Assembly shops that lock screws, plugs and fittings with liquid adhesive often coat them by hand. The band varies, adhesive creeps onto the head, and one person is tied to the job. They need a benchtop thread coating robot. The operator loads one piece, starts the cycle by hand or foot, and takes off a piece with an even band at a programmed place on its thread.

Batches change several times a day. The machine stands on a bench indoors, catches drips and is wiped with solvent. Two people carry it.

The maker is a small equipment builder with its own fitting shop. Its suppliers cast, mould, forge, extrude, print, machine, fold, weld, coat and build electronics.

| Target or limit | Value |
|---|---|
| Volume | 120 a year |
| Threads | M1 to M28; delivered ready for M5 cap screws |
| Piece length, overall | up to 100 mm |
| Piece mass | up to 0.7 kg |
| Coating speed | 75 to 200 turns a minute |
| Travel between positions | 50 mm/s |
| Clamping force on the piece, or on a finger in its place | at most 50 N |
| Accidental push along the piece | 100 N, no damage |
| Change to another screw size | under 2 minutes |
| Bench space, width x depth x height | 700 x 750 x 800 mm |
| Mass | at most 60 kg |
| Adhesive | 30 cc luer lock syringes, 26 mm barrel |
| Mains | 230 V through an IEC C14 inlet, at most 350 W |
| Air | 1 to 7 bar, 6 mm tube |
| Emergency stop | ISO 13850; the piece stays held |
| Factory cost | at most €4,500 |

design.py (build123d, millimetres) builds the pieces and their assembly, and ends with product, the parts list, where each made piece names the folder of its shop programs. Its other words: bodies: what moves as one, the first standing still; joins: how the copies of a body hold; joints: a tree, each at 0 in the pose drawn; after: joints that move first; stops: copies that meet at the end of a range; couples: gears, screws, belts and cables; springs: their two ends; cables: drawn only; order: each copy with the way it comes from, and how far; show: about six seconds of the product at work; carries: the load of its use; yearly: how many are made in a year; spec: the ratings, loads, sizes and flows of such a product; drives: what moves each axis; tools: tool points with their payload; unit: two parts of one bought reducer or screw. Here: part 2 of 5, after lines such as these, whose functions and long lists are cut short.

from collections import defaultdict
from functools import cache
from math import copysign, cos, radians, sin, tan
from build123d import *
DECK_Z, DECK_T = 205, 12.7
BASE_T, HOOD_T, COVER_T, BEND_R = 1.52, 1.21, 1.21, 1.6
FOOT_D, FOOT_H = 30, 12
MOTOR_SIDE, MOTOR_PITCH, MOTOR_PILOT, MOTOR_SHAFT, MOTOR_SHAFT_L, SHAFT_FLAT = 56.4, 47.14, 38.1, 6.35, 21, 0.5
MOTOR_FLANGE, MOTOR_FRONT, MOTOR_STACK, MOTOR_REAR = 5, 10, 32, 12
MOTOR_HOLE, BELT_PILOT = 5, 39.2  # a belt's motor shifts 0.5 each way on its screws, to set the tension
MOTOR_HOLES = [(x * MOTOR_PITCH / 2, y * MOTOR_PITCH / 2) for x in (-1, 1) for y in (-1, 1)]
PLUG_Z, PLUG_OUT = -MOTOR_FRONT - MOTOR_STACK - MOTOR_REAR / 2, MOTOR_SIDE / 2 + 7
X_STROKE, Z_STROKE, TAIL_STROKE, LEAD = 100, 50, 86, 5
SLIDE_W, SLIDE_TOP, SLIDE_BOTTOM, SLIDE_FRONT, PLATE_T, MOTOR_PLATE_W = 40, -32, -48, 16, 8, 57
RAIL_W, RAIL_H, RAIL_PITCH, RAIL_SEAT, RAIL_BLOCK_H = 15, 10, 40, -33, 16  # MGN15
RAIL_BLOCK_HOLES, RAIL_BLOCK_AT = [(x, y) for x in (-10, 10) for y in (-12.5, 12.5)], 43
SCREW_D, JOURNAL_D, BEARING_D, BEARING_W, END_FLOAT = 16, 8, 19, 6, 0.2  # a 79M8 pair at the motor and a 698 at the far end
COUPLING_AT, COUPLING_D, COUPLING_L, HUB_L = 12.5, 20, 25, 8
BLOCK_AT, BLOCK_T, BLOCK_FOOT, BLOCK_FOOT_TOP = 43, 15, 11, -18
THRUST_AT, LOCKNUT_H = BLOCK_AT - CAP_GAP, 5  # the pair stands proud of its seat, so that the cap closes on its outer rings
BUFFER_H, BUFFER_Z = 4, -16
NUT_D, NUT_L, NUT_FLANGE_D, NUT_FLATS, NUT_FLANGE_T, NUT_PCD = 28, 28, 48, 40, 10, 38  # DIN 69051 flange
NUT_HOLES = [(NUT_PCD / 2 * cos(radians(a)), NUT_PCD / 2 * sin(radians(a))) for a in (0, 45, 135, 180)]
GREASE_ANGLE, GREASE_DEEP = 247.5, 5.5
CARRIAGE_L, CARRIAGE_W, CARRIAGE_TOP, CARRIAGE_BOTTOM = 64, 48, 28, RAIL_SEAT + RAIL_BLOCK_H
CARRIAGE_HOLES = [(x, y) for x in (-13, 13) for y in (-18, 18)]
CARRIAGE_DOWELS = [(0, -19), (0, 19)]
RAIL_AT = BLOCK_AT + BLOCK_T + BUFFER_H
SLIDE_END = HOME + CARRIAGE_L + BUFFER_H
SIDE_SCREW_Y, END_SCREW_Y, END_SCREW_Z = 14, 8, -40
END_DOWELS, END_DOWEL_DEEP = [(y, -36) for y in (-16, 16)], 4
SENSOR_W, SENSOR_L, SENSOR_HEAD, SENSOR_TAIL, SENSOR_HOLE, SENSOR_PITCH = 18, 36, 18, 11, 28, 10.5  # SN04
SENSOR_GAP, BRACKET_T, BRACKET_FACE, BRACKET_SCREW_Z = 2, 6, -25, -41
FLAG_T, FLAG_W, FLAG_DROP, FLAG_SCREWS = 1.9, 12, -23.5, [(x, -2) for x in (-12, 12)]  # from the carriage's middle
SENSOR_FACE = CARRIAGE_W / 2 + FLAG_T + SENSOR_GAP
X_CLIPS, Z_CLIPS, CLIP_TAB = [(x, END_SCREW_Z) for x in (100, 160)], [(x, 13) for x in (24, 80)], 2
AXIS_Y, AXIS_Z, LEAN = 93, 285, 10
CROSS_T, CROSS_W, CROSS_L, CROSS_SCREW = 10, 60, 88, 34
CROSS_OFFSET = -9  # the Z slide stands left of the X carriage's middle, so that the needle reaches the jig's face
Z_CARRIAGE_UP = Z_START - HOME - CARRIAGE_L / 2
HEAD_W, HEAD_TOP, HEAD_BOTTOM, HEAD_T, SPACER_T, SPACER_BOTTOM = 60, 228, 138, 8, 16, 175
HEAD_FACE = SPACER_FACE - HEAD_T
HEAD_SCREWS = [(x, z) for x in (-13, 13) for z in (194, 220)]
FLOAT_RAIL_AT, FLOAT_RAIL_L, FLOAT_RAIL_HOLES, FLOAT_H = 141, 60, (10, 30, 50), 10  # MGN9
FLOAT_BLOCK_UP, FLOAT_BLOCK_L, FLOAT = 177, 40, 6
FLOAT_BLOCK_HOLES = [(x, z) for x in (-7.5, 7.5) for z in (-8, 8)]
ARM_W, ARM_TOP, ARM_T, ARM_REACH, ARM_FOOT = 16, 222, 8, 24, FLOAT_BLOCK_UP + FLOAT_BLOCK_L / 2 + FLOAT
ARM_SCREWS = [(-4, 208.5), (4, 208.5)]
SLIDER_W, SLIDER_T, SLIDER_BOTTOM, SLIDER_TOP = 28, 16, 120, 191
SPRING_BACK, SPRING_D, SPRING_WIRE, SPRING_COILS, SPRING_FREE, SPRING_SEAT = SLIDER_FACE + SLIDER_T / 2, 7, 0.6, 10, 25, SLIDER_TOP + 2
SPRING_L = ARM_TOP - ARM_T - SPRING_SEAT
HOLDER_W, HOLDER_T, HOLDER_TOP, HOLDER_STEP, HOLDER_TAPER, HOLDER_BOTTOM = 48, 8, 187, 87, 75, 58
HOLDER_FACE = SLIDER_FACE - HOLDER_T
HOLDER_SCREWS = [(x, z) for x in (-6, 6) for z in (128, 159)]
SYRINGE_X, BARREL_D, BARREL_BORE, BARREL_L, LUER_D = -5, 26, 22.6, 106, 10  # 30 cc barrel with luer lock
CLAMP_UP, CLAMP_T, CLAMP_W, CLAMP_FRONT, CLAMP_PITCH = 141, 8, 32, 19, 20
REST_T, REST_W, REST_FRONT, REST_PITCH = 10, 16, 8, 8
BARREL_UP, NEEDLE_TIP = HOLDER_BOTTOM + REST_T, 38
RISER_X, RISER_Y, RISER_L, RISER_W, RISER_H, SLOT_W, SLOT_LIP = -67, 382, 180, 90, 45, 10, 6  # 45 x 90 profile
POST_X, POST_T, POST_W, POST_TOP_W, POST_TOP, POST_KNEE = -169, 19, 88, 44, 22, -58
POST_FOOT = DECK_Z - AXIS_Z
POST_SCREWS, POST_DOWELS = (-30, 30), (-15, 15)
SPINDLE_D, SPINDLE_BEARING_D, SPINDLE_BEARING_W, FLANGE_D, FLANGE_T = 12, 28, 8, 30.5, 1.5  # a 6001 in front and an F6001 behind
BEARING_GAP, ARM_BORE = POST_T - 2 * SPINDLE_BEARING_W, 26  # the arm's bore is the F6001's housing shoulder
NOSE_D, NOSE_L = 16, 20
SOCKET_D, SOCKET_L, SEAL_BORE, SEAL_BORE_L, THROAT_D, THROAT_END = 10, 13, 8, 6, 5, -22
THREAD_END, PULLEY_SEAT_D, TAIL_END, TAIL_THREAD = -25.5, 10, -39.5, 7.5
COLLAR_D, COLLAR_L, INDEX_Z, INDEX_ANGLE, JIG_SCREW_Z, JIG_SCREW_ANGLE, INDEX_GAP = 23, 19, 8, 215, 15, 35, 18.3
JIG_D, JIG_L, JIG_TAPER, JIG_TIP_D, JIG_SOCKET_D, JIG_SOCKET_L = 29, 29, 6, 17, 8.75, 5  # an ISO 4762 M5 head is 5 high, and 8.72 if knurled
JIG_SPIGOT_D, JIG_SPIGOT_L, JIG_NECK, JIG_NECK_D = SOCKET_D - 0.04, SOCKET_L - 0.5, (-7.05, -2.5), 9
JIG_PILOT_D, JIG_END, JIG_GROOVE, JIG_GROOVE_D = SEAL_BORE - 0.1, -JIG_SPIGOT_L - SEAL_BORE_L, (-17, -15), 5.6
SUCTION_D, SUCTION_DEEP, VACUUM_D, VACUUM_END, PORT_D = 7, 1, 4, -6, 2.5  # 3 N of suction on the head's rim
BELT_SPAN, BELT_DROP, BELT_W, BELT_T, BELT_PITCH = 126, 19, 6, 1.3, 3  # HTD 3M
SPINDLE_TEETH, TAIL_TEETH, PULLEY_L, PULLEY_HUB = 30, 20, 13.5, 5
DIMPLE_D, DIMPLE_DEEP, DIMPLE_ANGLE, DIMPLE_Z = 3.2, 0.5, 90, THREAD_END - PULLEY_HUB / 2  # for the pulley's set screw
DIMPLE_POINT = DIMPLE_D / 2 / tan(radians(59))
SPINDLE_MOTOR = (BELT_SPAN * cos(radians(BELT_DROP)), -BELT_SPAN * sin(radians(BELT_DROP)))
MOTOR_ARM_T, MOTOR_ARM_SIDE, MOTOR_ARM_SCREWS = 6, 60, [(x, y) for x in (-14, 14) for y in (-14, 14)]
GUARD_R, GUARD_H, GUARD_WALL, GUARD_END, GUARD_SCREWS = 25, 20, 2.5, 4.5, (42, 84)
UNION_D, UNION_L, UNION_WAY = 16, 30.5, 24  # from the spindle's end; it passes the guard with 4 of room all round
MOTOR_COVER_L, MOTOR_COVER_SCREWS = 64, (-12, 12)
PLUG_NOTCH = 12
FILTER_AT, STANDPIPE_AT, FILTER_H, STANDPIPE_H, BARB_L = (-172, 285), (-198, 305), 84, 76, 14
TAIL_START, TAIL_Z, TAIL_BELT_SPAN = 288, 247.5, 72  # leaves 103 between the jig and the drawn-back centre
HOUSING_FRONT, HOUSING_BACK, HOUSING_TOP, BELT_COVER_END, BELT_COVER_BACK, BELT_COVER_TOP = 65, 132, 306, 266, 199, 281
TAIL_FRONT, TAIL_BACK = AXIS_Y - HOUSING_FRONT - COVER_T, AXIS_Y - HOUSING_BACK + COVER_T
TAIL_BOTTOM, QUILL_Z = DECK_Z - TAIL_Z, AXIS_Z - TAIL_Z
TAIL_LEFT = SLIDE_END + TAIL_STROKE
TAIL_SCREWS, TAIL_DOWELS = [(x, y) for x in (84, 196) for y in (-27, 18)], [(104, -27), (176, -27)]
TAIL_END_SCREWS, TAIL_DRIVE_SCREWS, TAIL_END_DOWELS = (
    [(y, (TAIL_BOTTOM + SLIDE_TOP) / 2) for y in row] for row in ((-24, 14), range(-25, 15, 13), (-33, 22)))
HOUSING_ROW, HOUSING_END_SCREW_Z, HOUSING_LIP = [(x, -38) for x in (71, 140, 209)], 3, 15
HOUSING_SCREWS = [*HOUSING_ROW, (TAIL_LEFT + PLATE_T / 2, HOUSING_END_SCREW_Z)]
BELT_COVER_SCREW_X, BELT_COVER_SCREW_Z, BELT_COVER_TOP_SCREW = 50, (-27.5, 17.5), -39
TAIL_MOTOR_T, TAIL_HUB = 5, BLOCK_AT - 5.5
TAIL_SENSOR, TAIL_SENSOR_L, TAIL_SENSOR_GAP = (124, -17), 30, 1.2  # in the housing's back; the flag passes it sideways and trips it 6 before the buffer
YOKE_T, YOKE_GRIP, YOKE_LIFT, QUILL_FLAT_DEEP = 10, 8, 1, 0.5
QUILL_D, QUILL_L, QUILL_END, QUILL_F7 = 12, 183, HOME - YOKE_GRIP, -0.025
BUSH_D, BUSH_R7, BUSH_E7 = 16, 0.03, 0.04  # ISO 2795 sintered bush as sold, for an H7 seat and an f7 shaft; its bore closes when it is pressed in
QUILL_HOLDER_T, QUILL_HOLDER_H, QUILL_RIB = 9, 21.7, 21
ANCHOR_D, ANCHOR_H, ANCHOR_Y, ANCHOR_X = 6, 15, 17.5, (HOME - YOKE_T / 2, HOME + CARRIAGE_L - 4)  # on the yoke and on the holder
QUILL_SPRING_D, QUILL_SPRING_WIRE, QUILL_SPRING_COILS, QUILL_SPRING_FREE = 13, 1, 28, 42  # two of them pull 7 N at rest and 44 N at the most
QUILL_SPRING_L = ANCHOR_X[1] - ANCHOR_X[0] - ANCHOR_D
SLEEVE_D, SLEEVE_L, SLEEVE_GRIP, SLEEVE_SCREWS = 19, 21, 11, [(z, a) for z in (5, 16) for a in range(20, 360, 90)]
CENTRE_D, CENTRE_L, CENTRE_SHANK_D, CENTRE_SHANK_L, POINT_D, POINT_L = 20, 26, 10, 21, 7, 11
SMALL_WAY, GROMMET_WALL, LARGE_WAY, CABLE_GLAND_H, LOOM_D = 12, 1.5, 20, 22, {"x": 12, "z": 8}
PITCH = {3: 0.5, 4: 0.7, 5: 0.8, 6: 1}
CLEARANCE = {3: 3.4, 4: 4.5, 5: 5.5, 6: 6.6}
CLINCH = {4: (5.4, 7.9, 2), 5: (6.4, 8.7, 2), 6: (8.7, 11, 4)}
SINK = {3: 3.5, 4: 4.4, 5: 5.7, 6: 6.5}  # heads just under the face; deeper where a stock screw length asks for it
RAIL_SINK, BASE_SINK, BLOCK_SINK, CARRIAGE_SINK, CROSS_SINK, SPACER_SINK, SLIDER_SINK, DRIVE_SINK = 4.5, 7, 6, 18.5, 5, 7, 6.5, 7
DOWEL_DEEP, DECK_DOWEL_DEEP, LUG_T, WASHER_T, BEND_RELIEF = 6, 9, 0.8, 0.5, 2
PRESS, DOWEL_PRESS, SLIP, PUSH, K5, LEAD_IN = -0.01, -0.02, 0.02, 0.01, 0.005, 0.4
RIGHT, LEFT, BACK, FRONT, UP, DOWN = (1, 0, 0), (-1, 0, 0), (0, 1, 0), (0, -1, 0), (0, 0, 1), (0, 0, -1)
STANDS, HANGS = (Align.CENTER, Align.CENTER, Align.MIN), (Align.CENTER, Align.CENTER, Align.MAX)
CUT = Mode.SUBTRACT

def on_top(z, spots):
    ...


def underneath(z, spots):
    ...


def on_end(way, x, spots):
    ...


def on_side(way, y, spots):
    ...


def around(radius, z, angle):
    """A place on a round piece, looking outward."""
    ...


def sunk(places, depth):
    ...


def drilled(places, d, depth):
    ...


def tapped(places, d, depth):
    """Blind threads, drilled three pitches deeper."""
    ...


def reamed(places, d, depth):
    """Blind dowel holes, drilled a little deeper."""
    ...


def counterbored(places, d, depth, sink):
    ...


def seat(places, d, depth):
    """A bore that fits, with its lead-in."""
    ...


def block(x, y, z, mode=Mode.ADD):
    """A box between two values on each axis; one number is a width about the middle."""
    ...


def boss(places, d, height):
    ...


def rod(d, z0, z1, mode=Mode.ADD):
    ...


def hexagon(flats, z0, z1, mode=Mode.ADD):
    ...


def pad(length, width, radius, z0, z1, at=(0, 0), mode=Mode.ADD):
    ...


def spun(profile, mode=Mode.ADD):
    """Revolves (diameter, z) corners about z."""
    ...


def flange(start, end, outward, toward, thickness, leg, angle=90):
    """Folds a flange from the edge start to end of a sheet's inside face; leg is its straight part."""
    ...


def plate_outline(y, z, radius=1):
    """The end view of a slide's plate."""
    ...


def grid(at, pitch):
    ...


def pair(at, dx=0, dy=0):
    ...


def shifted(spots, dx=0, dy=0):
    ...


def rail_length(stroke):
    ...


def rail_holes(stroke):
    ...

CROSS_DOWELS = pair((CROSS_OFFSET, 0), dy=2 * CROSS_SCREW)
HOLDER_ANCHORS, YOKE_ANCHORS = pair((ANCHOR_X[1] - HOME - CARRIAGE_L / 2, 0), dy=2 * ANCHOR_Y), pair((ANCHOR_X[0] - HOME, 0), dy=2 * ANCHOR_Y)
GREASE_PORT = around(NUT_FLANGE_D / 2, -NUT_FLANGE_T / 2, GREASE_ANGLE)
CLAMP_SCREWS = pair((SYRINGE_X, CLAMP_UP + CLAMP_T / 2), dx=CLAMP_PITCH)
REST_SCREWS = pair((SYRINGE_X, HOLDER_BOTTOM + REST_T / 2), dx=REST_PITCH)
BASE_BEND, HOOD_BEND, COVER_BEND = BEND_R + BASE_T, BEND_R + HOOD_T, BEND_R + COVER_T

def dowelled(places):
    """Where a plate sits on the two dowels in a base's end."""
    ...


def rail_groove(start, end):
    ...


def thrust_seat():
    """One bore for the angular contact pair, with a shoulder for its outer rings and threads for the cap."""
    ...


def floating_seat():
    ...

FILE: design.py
@cache
def make_sensor_bracket():
    side, tip = SLIDE_W / 2, SENSOR_FACE + SENSOR_HOLE + 5
    with BuildPart() as bracket:
        with BuildSketch(Plane.YZ):
            Polygon((side, SLIDE_BOTTOM), (side + BRACKET_T, SLIDE_BOTTOM), (side + BRACKET_T, BRACKET_FACE - BRACKET_T),
                    (tip, BRACKET_FACE - BRACKET_T), (tip, BRACKET_FACE), (side, BRACKET_FACE), align=None)
        extrude(amount=SENSOR_W / 2, both=True)
        drilled(on_side(BACK, side + BRACKET_T, pair((0, BRACKET_SCREW_Z), dx=SENSOR_PITCH)), CLEARANCE[3], BRACKET_T)
        drilled(on_top(BRACKET_FACE, pair((0, tip - 5), dx=SENSOR_PITCH)), 3, BRACKET_T)
    return bracket.part


@cache
def make_flag():
    """Steel for the home switch to sense; it stands on the carriage's side, y up."""
    (back, level), end = FLAG_SCREWS[0], CARRIAGE_L / 2
    with BuildPart() as flag:
        with BuildSketch() as outline:
            Polygon((back - FLAG_W / 2, level + FLAG_W / 2), (back - FLAG_W / 2, level - FLAG_W / 2), (end - SENSOR_W, level - FLAG_W / 2),
                    (end - SENSOR_W, FLAG_DROP), (end, FLAG_DROP), (end, level + FLAG_W / 2), align=None)
            fillet(outline.vertices(), 1.5)
        extrude(amount=FLAG_T / 2, both=True)
        drilled(on_top(FLAG_T / 2, FLAG_SCREWS), CLEARANCE[3], FLAG_T)
    return flag.part


def carriage_fixing(thickness, sink):
    """Four screws and two dowels hold whatever stands on a carriage."""
    counterbored(on_top(thickness, CARRIAGE_HOLES), 4, thickness, sink)
    reamed(underneath(0, CARRIAGE_DOWELS), 3 + SLIP, 5)


@cache
def make_cross_plate():
    """Joins the Z slide to the X carriage."""
    with BuildPart() as plate:
        pad(CROSS_W, CROSS_L, 1.5, 0, CROSS_T, at=(CROSS_OFFSET, 0))
        carriage_fixing(CROSS_T, CROSS_SINK)
        drilled(on_top(CROSS_T, grid((CROSS_OFFSET, 0), (2 * SIDE_SCREW_Y, 2 * CROSS_SCREW))), 4, CROSS_T)
        reamed(on_top(CROSS_T, CROSS_DOWELS), 3 + DOWEL_PRESS, DOWEL_DEEP)
    return plate.part


# ---------------------------------------------------------------- head


@cache
def make_head_spacer():
    with BuildPart() as spacer:
        pad(HEAD_TOP - SPACER_BOTTOM, HEAD_W, 1.5, 0, SPACER_T, at=(Z_CARRIAGE_UP - (HEAD_TOP + SPACER_BOTTOM) / 2, 0))
        carriage_fixing(SPACER_T, SPACER_SINK)
        tapped(on_top(SPACER_T, [(Z_CARRIAGE_UP - z, x) for x, z in HEAD_SCREWS]), 4, 10)
    return spacer.part


@cache
def make_head_plate():
    """This and the next two lie flat: y up the needle, z toward the operator."""
    with BuildPart() as plate:
        pad(HEAD_W, HEAD_TOP - HEAD_BOTTOM, 1.5, -HEAD_T, 0, at=(0, (HEAD_TOP + HEAD_BOTTOM) / 2))
        counterbored(on_top(0, HEAD_SCREWS), 4, HEAD_T, SINK[4])
        drilled(on_top(0, ARM_SCREWS + [(0, FLOAT_RAIL_AT + z) for z in FLOAT_RAIL_HOLES]), 3, HEAD_T)
    return plate.part


@cache
def make_slider():
    with BuildPart() as slider:
        pad(SLIDER_W, SLIDER_TOP - SLIDER_BOTTOM, 1, -SLIDER_T, 0, at=(0, (SLIDER_TOP + SLIDER_BOTTOM) / 2))
        counterbored(on_top(0, shifted(FLOAT_BLOCK_HOLES, dy=FLOAT_BLOCK_UP)), 3, SLIDER_T, SLIDER_SINK)
        tapped(on_top(0, HOLDER_SCREWS), 4, 10)
        tapped(on_side(BACK, SLIDER_TOP, [(0, -SLIDER_T / 2)]), 4, 14)
    return slider.part


@cache
def make_holder():
    left, neck, tip = -HOLDER_W / 2, SYRINGE_X + 18, 11
    with BuildPart() as holder:
        with BuildSketch() as outline:
            Polygon((left, HOLDER_TOP), (left, HOLDER_TAPER), (SYRINGE_X - tip, BARREL_UP), (SYRINGE_X - tip, HOLDER_BOTTOM), (SYRINGE_X + tip, HOLDER_BOTTOM),
                    (SYRINGE_X + tip, BARREL_UP), (neck, HOLDER_TAPER), (neck, HOLDER_STEP), (-left, HOLDER_STEP), (-left, HOLDER_TOP), align=None)
            inner = [v for v in outline.vertices() if abs(v.Y - BARREL_UP) < 0.1 or (v.Y, v.X) == (HOLDER_STEP, neck)]
            fillet(inner, 3.5)
            fillet([v for v in outline.vertices() if v.Y in (HOLDER_TOP, HOLDER_BOTTOM) or v.X == -left], 1.5)
        extrude(amount=HOLDER_T, dir=DOWN)
        drilled(on_top(0, HOLDER_SCREWS), CLEARANCE[4], HOLDER_T)
        counterbored(underneath(-HOLDER_T, CLAMP_SCREWS + REST_SCREWS), 3, HOLDER_T, SINK[3])
    return holder.part


@cache
def make_spring_bracket():
    with BuildPart() as bracket:
        block(ARM_W, (ARM_FOOT, ARM_TOP), (0, BRACKET_T))
        block(ARM_W, (ARM_TOP - ARM_T, ARM_TOP), (0, ARM_REACH))
        drilled(on_top(BRACKET_T, ARM_SCREWS), CLEARANCE[3], BRACKET_T)
        drilled(on_side(BACK, ARM_TOP, [(0, HEAD_FACE - SPRING_BACK)]), CLEARANCE[4], ARM_T)
    return bracket.part


@cache
def make_float_spring():
    with BuildPart() as spring:
        rod(SPRING_D, 0, SPRING_L)
        rod(SPRING_D - 2 * SPRING_WIRE, 0, SPRING_L, CUT)
    return spring.part


@cache
def make_syringe_clamp():
    with BuildPart() as clamp:
        pad(CLAMP_W, HOLDER_FACE + CLAMP_FRONT, 1.5, 0, CLAMP_T, at=(0, (HOLDER_FACE - CLAMP_FRONT) / 2))
        seat(on_top(CLAMP_T, [(0, 0)]), BARREL_D + 0.4, CLAMP_T)
        tapped(on_side(BACK, HOLDER_FACE, pair((0, CLAMP_T / 2), dx=CLAMP_PITCH)), 3, 7)
        drilled(on_side(FRONT, -CLAMP_FRONT, [(0, CLAMP_T / 2)]), 4, CLAMP_FRONT)
    return clamp.part


@cache
def make_syringe_rest():
    with BuildPart() as rest:
        pad(REST_W, HOLDER_FACE + REST_FRONT, 1, 0, REST_T, at=(0, (HOLDER_FACE - REST_FRONT) / 2))
        seat(on_top(REST_T, [(0, 0)]), LUER_D + 0.3, REST_T)
        tapped(on_side(BACK, HOLDER_FACE, pair((0, REST_T / 2), dx=REST_PITCH)), 3, 7)
    return rest.part


# ---------------------------------------------------------------- headstock


@cache
def make_post():
    with BuildPart() as post:
        with BuildSketch():
            Polygon((-POST_W / 2, POST_FOOT), (POST_W / 2, POST_FOOT), (POST_W / 2, POST_KNEE), (POST_TOP_W / 2, POST_TOP),
                    (-POST_TOP_W / 2, POST_TOP), (-POST_W / 2, POST_KNEE), align=None)
        extrude(amount=-POST_T)
        drilled(underneath(-POST_T, [(0, 0)]), FLANGE_D + 1, FLANGE_T)
        seat(underneath(FLANGE_T - POST_T, [(0, 0)]), SPINDLE_BEARING_D + PRESS, POST_T)  # the rear ring is fast, its flange shut in by the motor arm
        seat(on_top(0, [(0, 0)]), SPINDLE_BEARING_D + PUSH, POST_T - SPINDLE_BEARING_W)  # the front ring slides under the wave spring
        drilled(on_top(0, MOTOR_ARM_SCREWS), CLEARANCE[3], POST_T)
        tapped(on_top(0, pair((0, -INDEX_GAP - SENSOR_HOLE), dx=SENSOR_PITCH)), 3, 7)
        tapped(on_side(FRONT, POST_FOOT, [(x, -POST_T / 2) for x in POST_SCREWS]), 6, 14)
        drilled(on_side(FRONT, POST_FOOT, [(x, -POST_T / 2) for x in POST_DOWELS]), 5 + SLIP, 8)
    return post.part


def belt_outline(span, radius):
    with BuildSketch() as outline:
        SlotCenterPoint((span / 2, 0), (span, 0), 2 * radius)
    return outline.sketch


@cache
def make_motor_arm():
    with BuildPart() as arm:
        with BuildSketch() as outline:
            add(belt_outline(BELT_SPAN, GUARD_R), rotation=-BELT_DROP)
            with Locations(SPINDLE_MOTOR):
                RectangleRounded(MOTOR_ARM_SIDE, MOTOR_ARM_SIDE, 3)
            fillet([v for v in outline.vertices() if abs(abs(v.X * sin(radians(BELT_DROP)) + v.Y * cos(radians(BELT_DROP))) - GUARD_R) < 0.001 and v.X > GUARD_R], 5)
        extrude(amount=-MOTOR_ARM_T)
        drilled(on_top(0, [(0, 0)]), ARM_BORE, MOTOR_ARM_T)  # its rim bears on the rear bearing's outer ring, and takes the centre's thrust
        drilled(on_top(0, [SPINDLE_MOTOR]), BELT_PILOT, MOTOR_ARM_T)
        drilled(on_top(0, shifted(MOTOR_HOLES, *SPINDLE_MOTOR)), 4, MOTOR_ARM_T)
        drilled([Rot(0, 0, -BELT_DROP) * Pos(x, 0, 0) for x in GUARD_SCREWS], 4, MOTOR_ARM_T)
        drilled(on_top(0, MOTOR_ARM_SCREWS), 3, MOTOR_ARM_T)
        tapped(on_end(RIGHT, SPINDLE_MOTOR[0] + MOTOR_ARM_SIDE / 2, [(SPINDLE_MOTOR[1] + y, -MOTOR_ARM_T / 2) for y in MOTOR_COVER_SCREWS]), 3, 6.5)
    return arm.part


@cache
def make_belt_guard():
    screws = [(x, 0) for x in GUARD_SCREWS]
    with BuildPart() as guard:
        extrude(belt_outline(BELT_SPAN, GUARD_R), -GUARD_H)
        extrude(belt_outline(BELT_SPAN, GUARD_R - GUARD_WALL), GUARD_END - GUARD_H, mode=CUT)
        boss(underneath(0, screws), 12, GUARD_H)
        drilled(on_top(0, screws), CLEARANCE[4], GUARD_H)
        seat(underneath(-GUARD_H, [(0, 0)]), UNION_WAY, GUARD_END)
    return guard.part


@cache
def make_motor_cover():
    top, edge, end = MOTOR_ARM_SIDE / 2, MOTOR_ARM_SIDE / 2 - BEND_R, MOTOR_COVER_L - COVER_BEND
    leg = MOTOR_ARM_SIDE - BEND_R
    with BuildPart() as cover:
        block(2 * edge, (top, top + COVER_T), (0.2, end))
        for k in (-1, 1):
            flange((k * edge, top, 0.2), (k * edge, top, end - 0.5), (k, 0, 0), FRONT, COVER_T, leg)
        flange((0.5 - edge, top, end), (edge - 0.5, top, end), UP, FRONT, COVER_T, leg)
        block((top, top + COVER_T), (-top, top - 8), (-MOTOR_ARM_T - 2, 0.2))
        block((top, top + COVER_T), (-top, PLUG_NOTCH), (-PLUG_Z - PLUG_NOTCH / 2, end), CUT)  # round the motor's plug
        drilled(on_end(RIGHT, top + COVER_T, [(y, -MOTOR_ARM_T / 2) for y in MOTOR_COVER_SCREWS]), CLEARANCE[3], COVER_T)
    return cover.part


@cache
def make_spindle():
    floor, c, core = NOSE_L - SOCKET_L, LEAD_IN, 5 - PITCH[5]
    with BuildPart() as spindle:
        spun([(core, TAIL_END), (PULLEY_SEAT_D - 2 * c, TAIL_END), (PULLEY_SEAT_D, TAIL_END + c), (PULLEY_SEAT_D, THREAD_END), (SPINDLE_D - 1.4, THREAD_END),
              (SPINDLE_D, THREAD_END + 0.7), (SPINDLE_D, 0), (NOSE_D, 0), (NOSE_D, NOSE_L - c), (NOSE_D - 2 * c, NOSE_L), (SOCKET_D + 2 * c, NOSE_L), (SOCKET_D, NOSE_L - 1),
              (SOCKET_D, floor), (SEAL_BORE + 2 * c, floor), (SEAL_BORE, floor - 1), (SEAL_BORE, floor - SEAL_BORE_L), (THROAT_D, floor - SEAL_BORE_L),
              (THROAT_D, THROAT_END), (core, THROAT_END - 0.15)])
        rod(5, TAIL_END, TAIL_END + TAIL_THREAD, CUT)  # M5, for the rotary union
        drilled([around(NOSE_D / 2, JIG_SCREW_Z, JIG_SCREW_ANGLE)], CLEARANCE[4], NOSE_D / 2)
        dimple = [around(PULLEY_SEAT_D / 2, DIMPLE_Z, DIMPLE_ANGLE)]
        drilled(dimple, DIMPLE_D, DIMPLE_DEEP)
        with Locations(*sunk(dimple, DIMPLE_DEEP)):
            Cone(0, DIMPLE_D / 2, DIMPLE_POINT, align=HANGS, mode=CUT)
    return spindle.part


@cache
def make_bearing_spacer():
    with BuildPart() as spacer:
        rod(NOSE_D, 0, BEARING_GAP)
        rod(SPINDLE_D + 0.1, 0, BEARING_GAP, CUT)
    return spacer.part


@cache
def make_collar():
    bore, start, c = NOSE_D + SLIP, NOSE_L - COLLAR_L, LEAD_IN
    with BuildPart() as collar:
        spun([(bore + 2 * c, start), (COLLAR_D - 2 * c, start), (COLLAR_D, start + c), (COLLAR_D, NOSE_L - c), (COLLAR_D - 2 * c, NOSE_L), (bore, NOSE_L), (bore, start + c)])
        drilled([around(COLLAR_D / 2, INDEX_Z, INDEX_ANGLE), around(COLLAR_D / 2, JIG_SCREW_Z, JIG_SCREW_ANGLE)], 4, COLLAR_D / 2)
    return collar.part


@cache
def make_jig():
    """Takes the head of an M5 cap screw, flush with its face; other screws have jigs of their own. Its seal comes out with it."""
    spigot, floor, c = JIG_SPIGOT_D, JIG_L - JIG_SOCKET_L, LEAD_IN
    with BuildPart() as jig:
        spun([(PORT_D, JIG_END), (JIG_PILOT_D - 2 * c, JIG_END), (JIG_PILOT_D, JIG_END + c), (JIG_PILOT_D, -JIG_SPIGOT_L), (spigot - 2 * c, -JIG_SPIGOT_L), (spigot, c - JIG_SPIGOT_L),
              (spigot, 0), (JIG_D - 2, 0), (JIG_D, 1), (JIG_D, JIG_L - JIG_TAPER), (JIG_TIP_D, JIG_L), (JIG_SOCKET_D + 2 * c, JIG_L), (JIG_SOCKET_D, JIG_L - c), (JIG_SOCKET_D, floor),
              (SUCTION_D, floor), (SUCTION_D, floor - SUCTION_DEEP), (VACUUM_D, floor - SUCTION_DEEP), (VACUUM_D, VACUUM_END), (PORT_D, VACUUM_END - 0.27)])
        for d, (low, high) in ((JIG_NECK_D, JIG_NECK), (JIG_GROOVE_D, JIG_GROOVE)):
            spun([(d, low), (SOCKET_D, low), (SOCKET_D, high), (d, high)], CUT)
    return jig.part


# ---------------------------------------------------------------- tailstock


@cache
def make_tail_base():
    start, thick = BLOCK_AT + BLOCK_T, SLIDE_TOP - TAIL_BOTTOM
    with BuildPart() as base:
        block((start, TAIL_LEFT), (TAIL_BACK, TAIL_FRONT), (TAIL_BOTTOM, SLIDE_TOP))
        rail_groove(start, TAIL_LEFT)
        drilled(on_top(SLIDE_TOP, rail_holes(TAIL_STROKE)), 3, thick)
        drilled(on_top(SLIDE_TOP, TAIL_SCREWS), 6, thick)
        drilled(on_top(SLIDE_TOP, TAIL_DOWELS), 5 + SLIP, thick)
        tapped(on_end(LEFT, start, TAIL_DRIVE_SCREWS) + on_end(RIGHT, TAIL_LEFT, TAIL_END_SCREWS), 4, 10)
        reamed(on_end(LEFT, start, TAIL_END_DOWELS) + on_end(RIGHT, TAIL_LEFT, TAIL_END_DOWELS), 3 + DOWEL_PRESS, END_DOWEL_DEEP)
        tapped(on_side(BACK, TAIL_FRONT, HOUSING_ROW), 3, 6.5)
        tapped(on_side(FRONT, TAIL_BACK, HOUSING_ROW[1:]), 3, 6.5)
    return base.part


@cache
def make_tail_drive_plate():
    back, top, seat_x = AXIS_Y - BELT_COVER_BACK + COVER_T + 0.3, BELT_COVER_TOP - COVER_T - TAIL_Z, BLOCK_AT + TAIL_MOTOR_T
    with BuildPart() as plate:
        extrude(Pos(BLOCK_AT, 0, 0) * plate_outline((back, TAIL_FRONT), (TAIL_BOTTOM, top), 2), BLOCK_T)
        block((seat_x, BLOCK_AT + BLOCK_T), (back, MOTOR_PLATE_W / 2 + 1 - TAIL_BELT_SPAN), (TAIL_BOTTOM, top), CUT)
        thrust_seat()
        drilled(on_end(RIGHT, seat_x, [(-TAIL_BELT_SPAN, 0)]), BELT_PILOT, TAIL_MOTOR_T)
        drilled(on_end(LEFT, BLOCK_AT, shifted(MOTOR_HOLES, -TAIL_BELT_SPAN)), 4, TAIL_MOTOR_T)
        dowelled(on_end(RIGHT, BLOCK_AT + BLOCK_T, TAIL_END_DOWELS))
        counterbored(on_end(LEFT, BLOCK_AT, TAIL_DRIVE_SCREWS), 4, BLOCK_T, DRIVE_SINK)
        tapped(on_side(BACK, TAIL_FRONT, [(BELT_COVER_SCREW_X, z) for z in BELT_COVER_SCREW_Z]), 3, 6.5)
        tapped(on_top(top, [(BELT_COVER_SCREW_X, BELT_COVER_TOP_SCREW)]), 3, 6.5)
    return plate.part


@cache
def make_tail_front_plate():
    with BuildPart() as plate:
        extrude(plate_outline((TAIL_BACK, TAIL_FRONT), (TAIL_BOTTOM, HOUSING_TOP - COVER_T - 0.3 - TAIL_Z), 2), PLATE_T)
        floating_seat()
        seat(on_end(LEFT, 0, [(0, QUILL_Z)]), BUSH_D, PLATE_T)
        counterbored(on_end(RIGHT, PLATE_T, TAIL_END_SCREWS), 4, PLATE_T, SINK[4])
        dowelled(on_end(LEFT, 0, TAIL_END_DOWELS))
        for way, y in ((BACK, TAIL_FRONT), (FRONT, TAIL_BACK)):
            tapped(on_side(way, y, [(PLATE_T / 2, HOUSING_END_SCREW_Z)]), 3, 6.5)
    return plate.part


def quill_section(x, bottom):
    """A plate with a rib for the quill; a spring lies on each side of it."""
    block(x, CARRIAGE_W, (bottom, QUILL_HOLDER_T))
    block(x, QUILL_RIB, (bottom, QUILL_HOLDER_H))


@cache
def make_quill_holder():
    """The quill runs right through it, in a bush at its rear end, and in a second bush in the front plate."""
    mouth = on_end(LEFT, -CARRIAGE_L / 2, [(0, QUILL_Z - CARRIAGE_TOP)])
    with BuildPart() as holder:
        quill_section(CARRIAGE_L, 0)
        carriage_fixing(QUILL_HOLDER_T, SINK[4])
        drilled(mouth, QUILL_D + 1, CARRIAGE_L)
        seat(mouth, BUSH_D, PLATE_T)
        drilled(on_top(QUILL_HOLDER_T, HOLDER_ANCHORS), 4, QUILL_HOLDER_T)
    return holder.part


@cache
def make_quill_yoke():
    """Sits on the quill's end. Two springs draw it to the holder, and they alone push the centre, wherever the work or a hand stops it."""
    height = QUILL_Z - CARRIAGE_TOP
    with BuildPart() as yoke:
        quill_section((-YOKE_T, 0), YOKE_LIFT)
        seat(on_end(RIGHT, 0, [(0, height)]), QUILL_D + SLIP, YOKE_GRIP)
        drilled(on_top(QUILL_HOLDER_H, [(-YOKE_GRIP / 2, 0)]), 4, QUILL_HOLDER_H - height)
        drilled(on_top(QUILL_HOLDER_T, YOKE_ANCHORS), 4, QUILL_HOLDER_T)
    return yoke.part


@cache
def make_quill_spring():
    """It pulls; a hook at each end lies in the groove of an anchor post."""
    with BuildPart() as spring:
        rod(QUILL_SPRING_D, 0, QUILL_SPRING_L)
        rod(QUILL_SPRING_D - 2 * QUILL_SPRING_WIRE, 0, QUILL_SPRING_L, CUT)
    return spring.part


@cache
def make_quill_sleeve():
    quill, shank, c = QUILL_D + SLIP, CENTRE_SHANK_D + SLIP, LEAD_IN
    with BuildPart() as sleeve:
        spun([(quill + 2 * c, 0), (SLEEVE_D - 2 * c, 0), (SLEEVE_D, c), (SLEEVE_D, SLEEVE_L - 1.5), (SLEEVE_D - 3, SLEEVE_L), (shank + 2 * c, SLEEVE_L),
              (shank, SLEEVE_L - c), (shank, SLEEVE_GRIP), (quill, SLEEVE_GRIP), (quill, c)])
        drilled([around(SLEEVE_D / 2, z, a) for z, a in SLEEVE_SCREWS], 4, SLEEVE_D / 2 - 3)
    return sleeve.part


@cache
def make_tail_housing():
    start, end, top = BLOCK_AT + BLOCK_T, TAIL_LEFT + PLATE_T, HOUSING_TOP - TAIL_Z
    front, back, inside, foot = TAIL_FRONT - BEND_R, TAIL_BACK + BEND_R, top - COVER_T, TAIL_BOTTOM + 0.3
    with BuildPart() as housing:
        block((start + COVER_BEND, end), (back, front), (inside, top))
        for y, way, bottom in ((front, BACK, foot), (back, FRONT, top - HOUSING_LIP)):
            flange((start + COVER_BEND + 0.5, y, inside), (end, y, inside), way, DOWN, COVER_T, top - COVER_BEND - bottom)
        block((start + 0.2, end), (TAIL_FRONT, TAIL_FRONT + COVER_T), (foot, top - COVER_BEND - 1.5))
        flange((start + COVER_BEND, back + 0.5, inside), (start + COVER_BEND, front - 0.5, inside), LEFT, DOWN, COVER_T, HOUSING_TOP - BELT_COVER_TOP - COVER_BEND)
        drilled(on_side(BACK, TAIL_FRONT + COVER_T, HOUSING_SCREWS), CLEARANCE[3], COVER_T)
    return housing.part


@cache
def make_tail_back():
    with BuildPart() as back:
        block((BLOCK_AT + BLOCK_T + 0.2, TAIL_LEFT + PLATE_T), (TAIL_BACK - COVER_T, TAIL_BACK), (TAIL_BOTTOM + 0.3, HOUSING_TOP - TAIL_Z - HOUSING_LIP - 0.3))
        drilled(on_side(FRONT, TAIL_BACK - COVER_T, HOUSING_SCREWS[1:]), CLEARANCE[3], COVER_T)
        drilled(on_side(FRONT, TAIL_BACK - COVER_T, [TAIL_SENSOR]), 8.2, COVER_T)
    return back.part

@cache
def make_tail_belt_cover():
    start, end, top = TAIL_START - BELT_COVER_END + COVER_BEND, BLOCK_AT + BLOCK_T - 0.2, BELT_COVER_TOP - TAIL_Z
    front, back, inside = TAIL_FRONT - BEND_R, AXIS_Y - BELT_COVER_BACK + COVER_BEND, top - COVER_T
    leg = top - COVER_BEND - TAIL_BOTTOM - 0.3
    with BuildPart() as cover:
        block((start, end), (back, front), (inside, top))
        for y, way in ((front, BACK), (back, FRONT)):
            flange((start + 0.5, y, inside), (end, y, inside), way, DOWN, COVER_T, leg)
        flange((start, back + 0.5, inside), (start, front - 0.5, inside), LEFT, DOWN, COVER_T, leg)
        drilled(on_side(BACK, TAIL_FRONT + COVER_T, [(BELT_COVER_SCREW_X, z) for z in BELT_COVER_SCREW_Z]), CLEARANCE[3], COVER_T)
        drilled(on_top(top, [(BELT_COVER_SCREW_X, BELT_COVER_TOP_SCREW)]), CLEARANCE[3], COVER_T)
    return cover.part


# ---------------------------------------------------------------- standard parts


@cache
def make_cap_screw(d, length):
    head, key = {3: (5.5, 2.5), 4: (7, 3), 5: (8.5, 4), 6: (10, 5)}[d]
    with BuildPart() as screw:
        spun([(0, -length), (0.78 * d, -length), (d, 0.11 * d - length), (d, 0), (head, 0), (head, 0.9 * d), (0.9 * head, d), (0, d)])
        hexagon(key, 0.45 * d, d, CUT)
    return screw.part


@cache
def make_button_screw(d, length):
    head, key, high = {3: (5.7, 2, 1.65), 4: (7.6, 2.5, 2.2), 5: (9.5, 3, 2.75)}[d]
    with BuildPart() as screw:
        with BuildSketch(Plane.XZ):
            with BuildLine():
                Polyline((0.2 * head, high), (0, high), (0, -length), (0.39 * d, -length), (d / 2, 0.11 * d - length), (d / 2, 0), (head / 2, 0), (head / 2, 0.15 * high))
                RadiusArc((0.2 * head, high), (head / 2, 0.15 * high), 0.7 * head)
            make_face()
        revolve()
        hexagon(key, 0.4 * high, high, CUT)
    return screw.part


@cache
def make_countersunk_screw(d, length):
    with BuildPart() as screw:
        spun([(0, -length), (0.8 * d, -length), (d, 0.1 * d - length), (d, -0.62 * d), (2.24 * d, 0), (0, 0)])
        hexagon(0.6 * d, -0.44 * d, 0, CUT)
    return screw.part


@cache
def make_set_screw(d, length):
    with BuildPart() as screw:
        spun([(0, -length), (0.78 * d, -length), (d, 0.11 * d - length), (d, 0), (0, 0)])
        hexagon(d / 2, -0.5 * d, 0, CUT)
    return screw.part


@cache
def make_dowel(d, length):
    with BuildPart() as dowel:
        rod(d, 0, length)
        chamfer(dowel.edges().filter_by(GeomType.CIRCLE), 0.3)
    return dowel.part


@cache
def make_nut(d, flats, height, collar=0):
    """With a collar it is a bearing locknut, which touches the inner ring only."""
    with BuildPart() as nut:
        hexagon(flats, 1 if collar else 0, height)
        spun([(0, 0), (flats, 0), (1.16 * flats, 0.05 * flats), (1.16 * flats, height - 0.05 * flats), (flats, height), (0, height)], Mode.INTERSECT)
        if collar:
            rod(collar, 0, 1)
        rod(d, 0, height, CUT)
    return nut.part


@cache
def make_ring(bore, outside, height):
    with BuildPart() as ring:
        rod(outside, 0, height)
        rod(bore, 0, height, CUT)
    return ring.part


@cache
def make_flanged_ring():
    with BuildPart() as ring:
        spun([(17.7, 0), (FLANGE_D, 0), (FLANGE_D, FLANGE_T), (SPINDLE_BEARING_D, FLANGE_T), (SPINDLE_BEARING_D, SPINDLE_BEARING_W), (17.7, SPINDLE_BEARING_W)])
    return ring.part


@cache
def make_clinch_nut(d):
    shank, body, height = CLINCH[d]
    with BuildPart() as nut:
        spun([(d, -0.9), (shank, -0.9), (shank, 0), (body, 0), (body, height), (d, height)])
    return nut.part


@cache
def make_stud(length):
    with BuildPart() as stud:
        spun([(0, 0), (4, 0), (4, length - 0.5), (3.1, length), (0, length)])
    return stud.part


@cache
def make_earthing_screw():
    with BuildPart() as screw:  # the teeth under its flange are drawn plain
        with Locations((0, 0, 0.8)):
            add(make_button_screw(4, 10.8))
        rod(9.4, 0, 0.8)
    return screw.part


@cache
def make_anchor_post():
    with BuildPart() as post:
        spun([(0, -7), (3.2, -7), (4, -6.6), (4, 0), (ANCHOR_D, 0), (ANCHOR_D, ANCHOR_H / 2 - 1), (4, ANCHOR_H / 2 - 0.6), (4, ANCHOR_H / 2 + 0.6),
              (ANCHOR_D, ANCHOR_H / 2 + 1), (ANCHOR_D, ANCHOR_H), (0, ANCHOR_H)])
        hexagon(3, ANCHOR_H - 3, ANCHOR_H, CUT)
    return post.part


@cache
def make_o_ring(bore, cord):
    with BuildPart() as ring:
        Torus((bore + cord) / 2, cord / 2)
    return ring.part


@cache
def make_buffer():
    with BuildPart() as buffer:
        spun([(0, 0), (8, 0), (6.6, -BUFFER_H), (0, -BUFFER_H)])
    return buffer.part


@cache
def make_foot():
    with BuildPart() as foot:
        rod(FOOT_D, -FOOT_H, 0)
        fillet(foot.edges().sort_by(Axis.Z)[0], 3)
        rod(6, 0, 10)
    return foot.part


@cache
def make_grommet():
    bore, lip = SMALL_WAY - 2 * GROMMET_WALL, SMALL_WAY + 1.6
    with BuildPart() as grommet:
        spun([(bore, 1.5), (SMALL_WAY - 1, 1.5), (lip, 0), (SMALL_WAY, 0), (SMALL_WAY, -DECK_T), (SMALL_WAY + 4, -DECK_T), (SMALL_WAY + 4, -DECK_T - 2), (bore, -DECK_T - 2)])
    return grommet.part


@cache
def make_cable_gland(d):
    """M20 x 1.5, drawn tight on a sleeve of that diameter."""
    with BuildPart() as gland:
        spun([(0, -10), (LARGE_WAY, -10), (LARGE_WAY, 0), (22, 0), (22, CABLE_GLAND_H - 4), (16, CABLE_GLAND_H), (0, CABLE_GLAND_H)])
        hexagon(24, 0, 5)
        hexagon(24, 8, 16)
        rod(d + 0.1, -10, CABLE_GLAND_H, CUT)
    return gland.part


def clip_loop(d):
    """Where a P-clip's cable lies, from its screw."""
    return d / 2 + 6, 0, d / 2 + 1


@cache
def make_p_clip(d):
    with BuildPart() as clip:
        block((-4, clip_loop(d)[0]), 8, (0, CLIP_TAB))
        with Locations(Pos(*clip_loop(d)) * Rot(90, 0, 0)):
            Cylinder(d / 2 + 1, 8)
            Cylinder(d / 2 + 0.05, 8, mode=CUT)
        rod(CLEARANCE[3], 0, CLIP_TAB, CUT)
    return clip.part


@cache
def make_earth_lug():
    with BuildPart() as lug:
        rod(8, 0, LUG_T)
        block((0, 16), 4, (0, LUG_T))
        block((9, 16), 4, (0, 4))
        rod(4.3, 0, LUG_T, CUT)
    return lug.part


# ---------------------------------------------------------------- bought drive parts


def motor_section(z0, z1):
    """The stack's outline, with a flute at each corner for the screws."""
    pad(MOTOR_SIDE, MOTOR_SIDE, 4, z0, z1)
    for x, y in grid((0, 0), (MOTOR_SIDE, MOTOR_SIDE)):
        pad(19, 19, 4.5, z0, z1, at=(x, y), mode=CUT)


@cache
def make_motor_front():
    with BuildPart() as cap:
        motor_section(-MOTOR_FRONT, -MOTOR_FLANGE)
        pad(MOTOR_SIDE, MOTOR_SIDE, 4, -MOTOR_FLANGE, 0)
        rod(MOTOR_PILOT, 0, 1.6)
        drilled(on_top(0, MOTOR_HOLES), MOTOR_HOLE, MOTOR_FLANGE)
        rod(MOTOR_SHAFT + 0.05, -MOTOR_FRONT, 1.6, CUT)
    return cap.part


@cache
def make_motor_stator():
    with BuildPart() as stack:
        motor_section(-MOTOR_FRONT - MOTOR_STACK, -MOTOR_FRONT)
        rod(34.4, -MOTOR_FRONT - MOTOR_STACK, -MOTOR_FRONT, CUT)
    return stack.part


@cache
def make_motor_rear():
    top = -MOTOR_FRONT - MOTOR_STACK
    with BuildPart() as cap:
        motor_section(top - MOTOR_REAR, top)
        rod(MOTOR_SHAFT + 0.05, top - 8, top, CUT)
        block((-MOTOR_SIDE / 2 - 4, -MOTOR_SIDE / 2), 17, (PLUG_Z - 4, PLUG_Z + 4))
        block((-MOTOR_SIDE / 2 - 4, -MOTOR_SIDE / 2), 14.8, (PLUG_Z - 2.8, PLUG_Z + 2.8), CUT)
    return cap.part


@cache
def make_motor_plug():
    with BuildPart() as plug:
        block((-PLUG_OUT, -MOTOR_SIDE / 2), 14.8, (PLUG_Z - 2.8, PLUG_Z + 2.8))
        block((-PLUG_OUT, -MOTOR_SIDE / 2 - 4), 4, (PLUG_Z, PLUG_Z + 4))
    return plug.part


@cache
def make_motor_rotor():
    back = -MOTOR_FRONT - MOTOR_STACK
    with BuildPart() as rotor:
        rod(MOTOR_SHAFT, back - 7.9, MOTOR_SHAFT_L)
        rod(34, back + 0.1, -MOTOR_FRONT - 0.1)
        block((MOTOR_SHAFT / 2 - SHAFT_FLAT, MOTOR_SHAFT), MOTOR_SHAFT, (MOTOR_SHAFT_L - 15, MOTOR_SHAFT_L), CUT)
    return rotor.part


def sectors(start, count, inner, z0, z1):
    for k in range(count):
        with BuildSketch(Plane.XZ.rotated((0, 0, start + k * 360 / count))) as jaw:
            Polygon((inner, z0), (COUPLING_D / 2, z0), (COUPLING_D / 2, z1), (inner, z1), align=None)
        revolve(jaw.sketch, Axis.Z, 45)


@cache
def make_coupling_hub():
    with BuildPart() as hub:
        rod(COUPLING_D, 0, HUB_L)
        sectors(22.5, 2, 5.5, HUB_L, COUPLING_L - HUB_L - 0.5)
        rod(MOTOR_SHAFT + SLIP, 0, HUB_L, CUT)
        drilled([around(COUPLING_D / 2, HUB_L / 2, 0)], 3, COUPLING_D / 2)
    return hub.part


@cache
def make_coupling_spider():
    with BuildPart() as spider:
        rod(10.8, HUB_L, COUPLING_L - HUB_L)
        sectors(-22.5, 4, 5, HUB_L, COUPLING_L - HUB_L)
        rod(7, 0, COUPLING_L, CUT)
    return spider.part


@cache
def make_ball_screw(stroke, tip):
    """Along z from the motor's face; its ball track is drawn as rings."""
    start, end, neck = BLOCK_AT + BLOCK_T, SLIDE_END + stroke, 11.4
    thread, shoulder = THRUST_AT - LOCKNUT_H, THRUST_AT + 2 * BEARING_W
    track = [corner for z in range(start + 6, end - 5, LEAD) for corner in ((SCREW_D, z - 1.6), (13.6, z - 0.6), (13.6, z + 0.6), (SCREW_D, z + 1.6))]
    with BuildPart() as screw:
        spun([(0, tip), (MOTOR_SHAFT - 0.6, tip), (MOTOR_SHAFT, tip + 0.3), (MOTOR_SHAFT, thread), (JOURNAL_D, thread), (JOURNAL_D, shoulder), (neck, shoulder), (neck, start + 2),
              (SCREW_D, start + 2), *track, (SCREW_D, end - 2), (neck, end - 2), (neck, end), (JOURNAL_D + K5, end),
              (JOURNAL_D + K5, end + PLATE_T - 1), (JOURNAL_D - 1, end + PLATE_T - 0.5), (0, end + PLATE_T - 0.5)])
        block((MOTOR_SHAFT / 2 - SHAFT_FLAT, MOTOR_SHAFT), MOTOR_SHAFT, (tip, thread), CUT)
    return screw.part


@cache
def make_ball_nut():
    with BuildPart() as nut:
        rod(NUT_FLANGE_D, -NUT_FLANGE_T, 0)
        block(NUT_FLATS, NUT_FLANGE_D, (-NUT_FLANGE_T, 0), Mode.INTERSECT)
        rod(NUT_D, 0, NUT_L)
        rod(SCREW_D + 0.1, -NUT_FLANGE_T, NUT_L, CUT)
        drilled(on_top(0, {(round(k * z, 3), round(y, 3)) for y, z in NUT_HOLES for k in (-1, 1)}), CLEARANCE[5], NUT_FLANGE_T)
        drilled([GREASE_PORT], 6, GREASE_DEEP)
    return nut.part


def rail_section(width, height, play=0):
    """A miniature profile rail, with a ball track in each flank."""
    with BuildSketch(Plane.YZ) as section:
        Rectangle(width + 2 * play, height + play, align=(Align.CENTER, Align.MIN))
        with Locations(*pair((0, 0.72 * height), dx=width + 2 * play)):
            Circle(0.13 * height, mode=CUT)
    return section.sketch


@cache
def make_rail(stroke):
    with BuildPart() as rail:
        extrude(Pos(RAIL_AT, 0, 0) * rail_section(RAIL_W, RAIL_H), rail_length(stroke))
        counterbored(on_top(RAIL_H, rail_holes(stroke)), 3, RAIL_H, RAIL_SINK)
    return rail.part


@cache
def make_rail_block():
    with BuildPart() as runner:
        block(42, 32, (4, RAIL_BLOCK_H))
        extrude(rail_section(RAIL_W, RAIL_H, 0.03), 21, both=True, mode=CUT)
        drilled(on_top(RAIL_BLOCK_H, RAIL_BLOCK_HOLES), 3, 4)
    return runner.part


@cache
def make_float_rail():
    with BuildPart() as rail:
        extrude(rail_section(9, 6.5), FLOAT_RAIL_L)
        counterbored(on_top(6.5, [(x, 0) for x in FLOAT_RAIL_HOLES]), 3, 6.5, 3.5)
    return rail.part


@cache
def make_float_block():
    with BuildPart() as runner:
        block(FLOAT_BLOCK_L, 20, (2, FLOAT_H))
        extrude(rail_section(9, 6.5, 0.03), FLOAT_BLOCK_L / 2, both=True, mode=CUT)
        drilled(on_top(FLOAT_H, [(z, x) for x, z in FLOAT_BLOCK_HOLES]), 3, 3.2)
    return runner.part


def pulley_d(teeth):
    return round(teeth * BELT_PITCH / 3.1416 - 0.76, 1)


def hub_d(teeth):
    return round(pulley_d(teeth) - 4)


@cache
def make_pulley(teeth, bore):
    """Its teeth are left plain."""
    tips, rim = pulley_d(teeth), pulley_d(teeth) + 4
    with BuildPart() as pulley:
        spun([(bore + SLIP, 0), (hub_d(teeth), 0), (hub_d(teeth), PULLEY_HUB), (rim, PULLEY_HUB), (rim, PULLEY_HUB + 0.75), (tips, PULLEY_HUB + 0.75),
              (tips, PULLEY_L - 0.75), (rim, PULLEY_L - 0.75), (rim, PULLEY_L), (bore + SLIP, PULLEY_L)])
        drilled([around(hub_d(teeth) / 2, PULLEY_HUB / 2, 0)], 3, hub_d(teeth) / 2)
    return pulley.part


@cache
def make_belt(span, teeth):
    with BuildPart() as belt:
        extrude(belt_outline(span, pulley_d(teeth) / 2 + BELT_T), BELT_W / 2, both=True)
        extrude(belt_outline(span, pulley_d(teeth) / 2), BELT_W / 2, both=True, mode=CUT)
    return belt.part


@cache
def make_quill():
    """Its flat takes the yoke's set screw."""
    with BuildPart() as quill:
        add(make_dowel(QUILL_D + QUILL_F7, QUILL_L))
        block((QUILL_D / 2 - QUILL_FLAT_DEEP, QUILL_D), QUILL_D, (1, YOKE_GRIP - 1), CUT)
    return quill.part


@cache
def make_centre_body():
    with BuildPart() as body:
        spun([(0, -CENTRE_SHANK_L), (CENTRE_SHANK_D - 1, -CENTRE_SHANK_L), (CENTRE_SHANK_D, 0.5 - CENTRE_SHANK_L), (CENTRE_SHANK_D, 0), (CENTRE_D - 2, 0), (CENTRE_D, 1),
              (CENTRE_D, CENTRE_L - 1), (CENTRE_D - 2, CENTRE_L), (POINT_D + 0.05, CENTRE_L), (POINT_D + 0.05, CENTRE_L - 6), (12.1, CENTRE_L - 6), (12.1, 8), (0, 8)])
    return body.part


@cache
def make_centre_point():
    with BuildPart() as point:  # a 60 degree centre
        spun([(0, 8.05), (12, 8.05), (12, CENTRE_L - 6.05), (POINT_D, CENTRE_L - 6.05), (POINT_D, CENTRE_L + POINT_L - 5.7), (0.4, CENTRE_L + POINT_L), (0, CENTRE_L + POINT_L)])
    return point.part


@cache
def make_square_sensor():
    """Senses along -y; its cable leaves at the far end."""
    with BuildPart() as sensor:
        block(SENSOR_W, (0, SENSOR_L), (0, SENSOR_HEAD))
        block(SENSOR_W, (SENSOR_W, SENSOR_L), (SENSOR_TAIL, SENSOR_HEAD), CUT)
        fillet(sensor.edges().filter_by(Axis.Z), 1.2)
        pad(11, 11, 1, SENSOR_HEAD - 0.4, SENSOR_HEAD, at=(0, SENSOR_W / 2), mode=CUT)
        drilled(on_top(SENSOR_TAIL, pair((0, SENSOR_HOLE), dx=SENSOR_PITCH)), 3.2, SENSOR_TAIL)
        drilled(on_top(SENSOR_TAIL, [(0, SENSOR_W + 3.5)]), 3, 1)
    return sensor.part


@cache
def make_round_sensor():
    with BuildPart() as sensor:
        rod(8, 0, TAIL_SENSOR_L)
    return sensor.part


def slot_section(play=0, deep=12.5):
    """A 10 mm slot, opening upward from y = 0."""
    neck, wide = SLOT_W / 2 - play, SLOT_W - 5 * play
    return [(-neck, 0), (neck, 0), (neck, -SLOT_LIP), (wide, -SLOT_LIP), (neck, -deep), (-neck, -deep), (-wide, -SLOT_LIP), (-neck, -SLOT_LIP)]


@cache
def make_riser():
    cores = pair((0, 0), dx=RISER_W / 2)
    with BuildPart() as riser:
        with BuildSketch(Plane.YZ):
            RectangleRounded(RISER_W, RISER_H, 3)
            RectangleRounded(16, RISER_H - 8, 3, mode=CUT)
            with Locations(*cores):
                Circle(5, mode=CUT)
            with Locations(*[Pos(x, 0) * Rot(0, 0, a) * Pos(0, RISER_H / 2) for x, _ in cores for a in (0, 180, 90 if x < 0 else -90)]):
                Polygon(*reversed(slot_section()), align=None, mode=CUT)
        extrude(amount=RISER_L / 2, both=True)
    return riser.part


@cache
def make_riser_cap():
    with BuildPart() as cap:
        pad(RISER_W, RISER_H, 3, 0, 3)
        boss(underneath(0, pair((0, 0), dx=RISER_W / 2)), 10.08, 8)  # ribbed pegs, drawn plain
    return cap.part


@cache
def make_slot_strip():
    with BuildPart() as strip:
        with BuildSketch(Plane.YZ):
            half = [(4, -0.4), (4, -7.5), (5.6, -SLOT_LIP), (SLOT_W / 2, -SLOT_LIP), (SLOT_W / 2, 0), (6, 0), (5.5, 0.6)]
            Polygon(*half, *[(-y, z) for y, z in reversed(half)], align=None)
        extrude(amount=RISER_L / 2, both=True)
    return strip.part


@cache
def make_slot_nut():
    with BuildPart() as nut:
        with BuildSketch(Plane.YZ):
            Polygon(*reversed(slot_section(0.2, 11)), align=None)
        extrude(amount=10, both=True)
        block(20, SLOT_W, (-2, 0), CUT)
        rod(6, -11, 0, CUT)
    return nut.part


@cache
def make_clamp_knob():
    with BuildPart() as knob:
        spun([(0, -14), (6, -14), (6, 0), (13, 0), (13, 12), (16, 12), (16, 17), (14, 18), (0, 18)])
        drilled([Rot(0, 0, 20 * k) * Pos(8.2, 0, 18) for k in range(18)], 1.4, 6)
    return knob.part


# ---------------------------------------------------------------- bought fluid parts


@cache
def make_barrel():
    top = BARREL_L - 2
    with BuildPart() as barrel:
        pad(44, 30, 12, top, BARREL_L)
        spun([(0, -11), (4, -11), (4, -2), (8, -2), (8, -9), (LUER_D, -9), (LUER_D, 0), (16, 0), (BARREL_D, 4), (BARREL_D, top), (0, top)])
        spun([(0, -11), (2, -11), (2, 1.5), (BARREL_BORE, 6), (BARREL_BORE, BARREL_L), (0, BARREL_L)], CUT)
    return barrel.part


@cache
def make_piston():
    with BuildPart() as piston:
        spun([(0, 6), (BARREL_BORE, 10), (BARREL_BORE, 24), (BARREL_BORE - 2, 24), (BARREL_BORE - 2, 11), (0, 7.5)])
    return piston.part


@cache
def make_air_adapter():
    plug, ring = BARREL_BORE - 0.2, BARREL_L - 5
    with BuildPart() as adapter:
        pad(50, 28, 13, BARREL_L - 5, BARREL_L + 7)
        block(44.4, 30, (BARREL_L - 2, BARREL_L), CUT)
        block(34, 30, (BARREL_L - 5, BARREL_L), CUT)
        spun([(0, ring - 5), (plug, ring - 5), (plug, ring - 1.3), (19.4, ring - 1.3), (19.4, ring + 1.3), (plug, ring + 1.3), (plug, BARREL_L), (0, BARREL_L)])
        spun([(0, BARREL_L + 7), (11, BARREL_L + 7), (11, BARREL_L + 15), (8, BARREL_L + 18), (0, BARREL_L + 18)])
        rod(2.5, 0, BARREL_L + 18, CUT)
    return adapter.part


@cache
def make_needle():
    tip = NEEDLE_TIP - BARREL_UP
    with BuildPart() as needle:  # luer lock, 20 gauge
        spun([(4, -3), (7.8, -3), (7.8, -4.5), (6, -4.5), (6, -13), (2.4, -18), (0.9, -18), (0.9, tip), (0.58, tip), (0.58, -15), (4, -11)])
    return needle.part


@cache
def make_union_stem():
    with BuildPart() as stem:  # it is screwed in by a key in its bore
        spun([(0, -6), (4.2, -6), (5, -5.6), (5, 0), (9, 0), (9, 0.8), (7, 0.8), (7, 4), (11, 4), (11, 18), (0, 18)])
        rod(PORT_D, -6, 18, CUT)
        hexagon(PORT_D + 0.05, 12, 18, CUT)
    return stem.part


@cache
def make_union_body():
    """Runs on the stem in ball bearings of its own, and holds the seal; the end cap has the M5 port."""
    cap = UNION_L - 4
    with BuildPart() as body:
        spun([(7.05, 1), (UNION_D - 1, 1), (UNION_D, 1.5), (UNION_D, cap - 0.3), (UNION_D - 0.8, cap), (UNION_D, cap + 0.3), (UNION_D, UNION_L - 0.5), (UNION_D - 1, UNION_L),
              (5, UNION_L), (5, UNION_L - 7), (4.2, UNION_L - 7), (4.2, 18.05), (11.05, 18.05), (11.05, 3.95), (7.05, 3.95)])
    return body.part


@cache
def make_elbow_stem():
    with BuildPart() as stem:
        spun([(0, -5), (5, -5), (5, 0), (9, 0), (9, 2), (7, 2), (7, 14), (9, 14), (9, 16), (3, 16), (3, 21), (7, 21), (7, 26), (0, 26)])
        hexagon(8, 16, 18)
        rod(2.5, -5, 10, CUT)
        drilled([around(3.5, 8, 0)], 2.5, 3.5)
    return stem.part


@cache
def make_elbow_body():
    with BuildPart() as body:
        rod(14, 2, 14)
        boss([around(0, 8, 0)], 8, 24)
        boss([around(11, 8, 0)], 12, 10)
        boss([around(22.5, 8, 0)], 12, 1.5)  # the push-in's release collar
        rod(7, 2, 14, CUT)
        drilled([around(24, 8, 0)], 2.5, 24)
        drilled([around(24, 8, 0)], 6.1, 10)
    return body.part


@cache
def make_vacuum_filter():
    with BuildPart() as housing:
        spun([(0, -DECK_T - 4), (10, -DECK_T - 4), (10, 0), (14, 0), (14, FILTER_H), (0, FILTER_H)])
        hexagon(16, FILTER_H - 6, FILTER_H)
        rod(4, -DECK_T - 4, FILTER_H, CUT)
    return housing.part


@cache
def make_standpipe():
    neck = -DECK_T - 2
    tip = -DECK_T - BARB_L
    with BuildPart() as pipe:
        rod(8, neck, STANDPIPE_H)
        hexagon(12, 0, 5)
        spun([(0, tip), (3.8, tip), (4.9, tip + 4), (4.1, tip + 4), (4.9, tip + 8), (4.1, tip + 8), (4.1, neck), (0, neck)])  # a barb for 6 x 4 tube
        rod(3, tip, STANDPIPE_H, CUT)
        rod(4.1, STANDPIPE_H - 12, STANDPIPE_H, CUT)
    return pipe.part
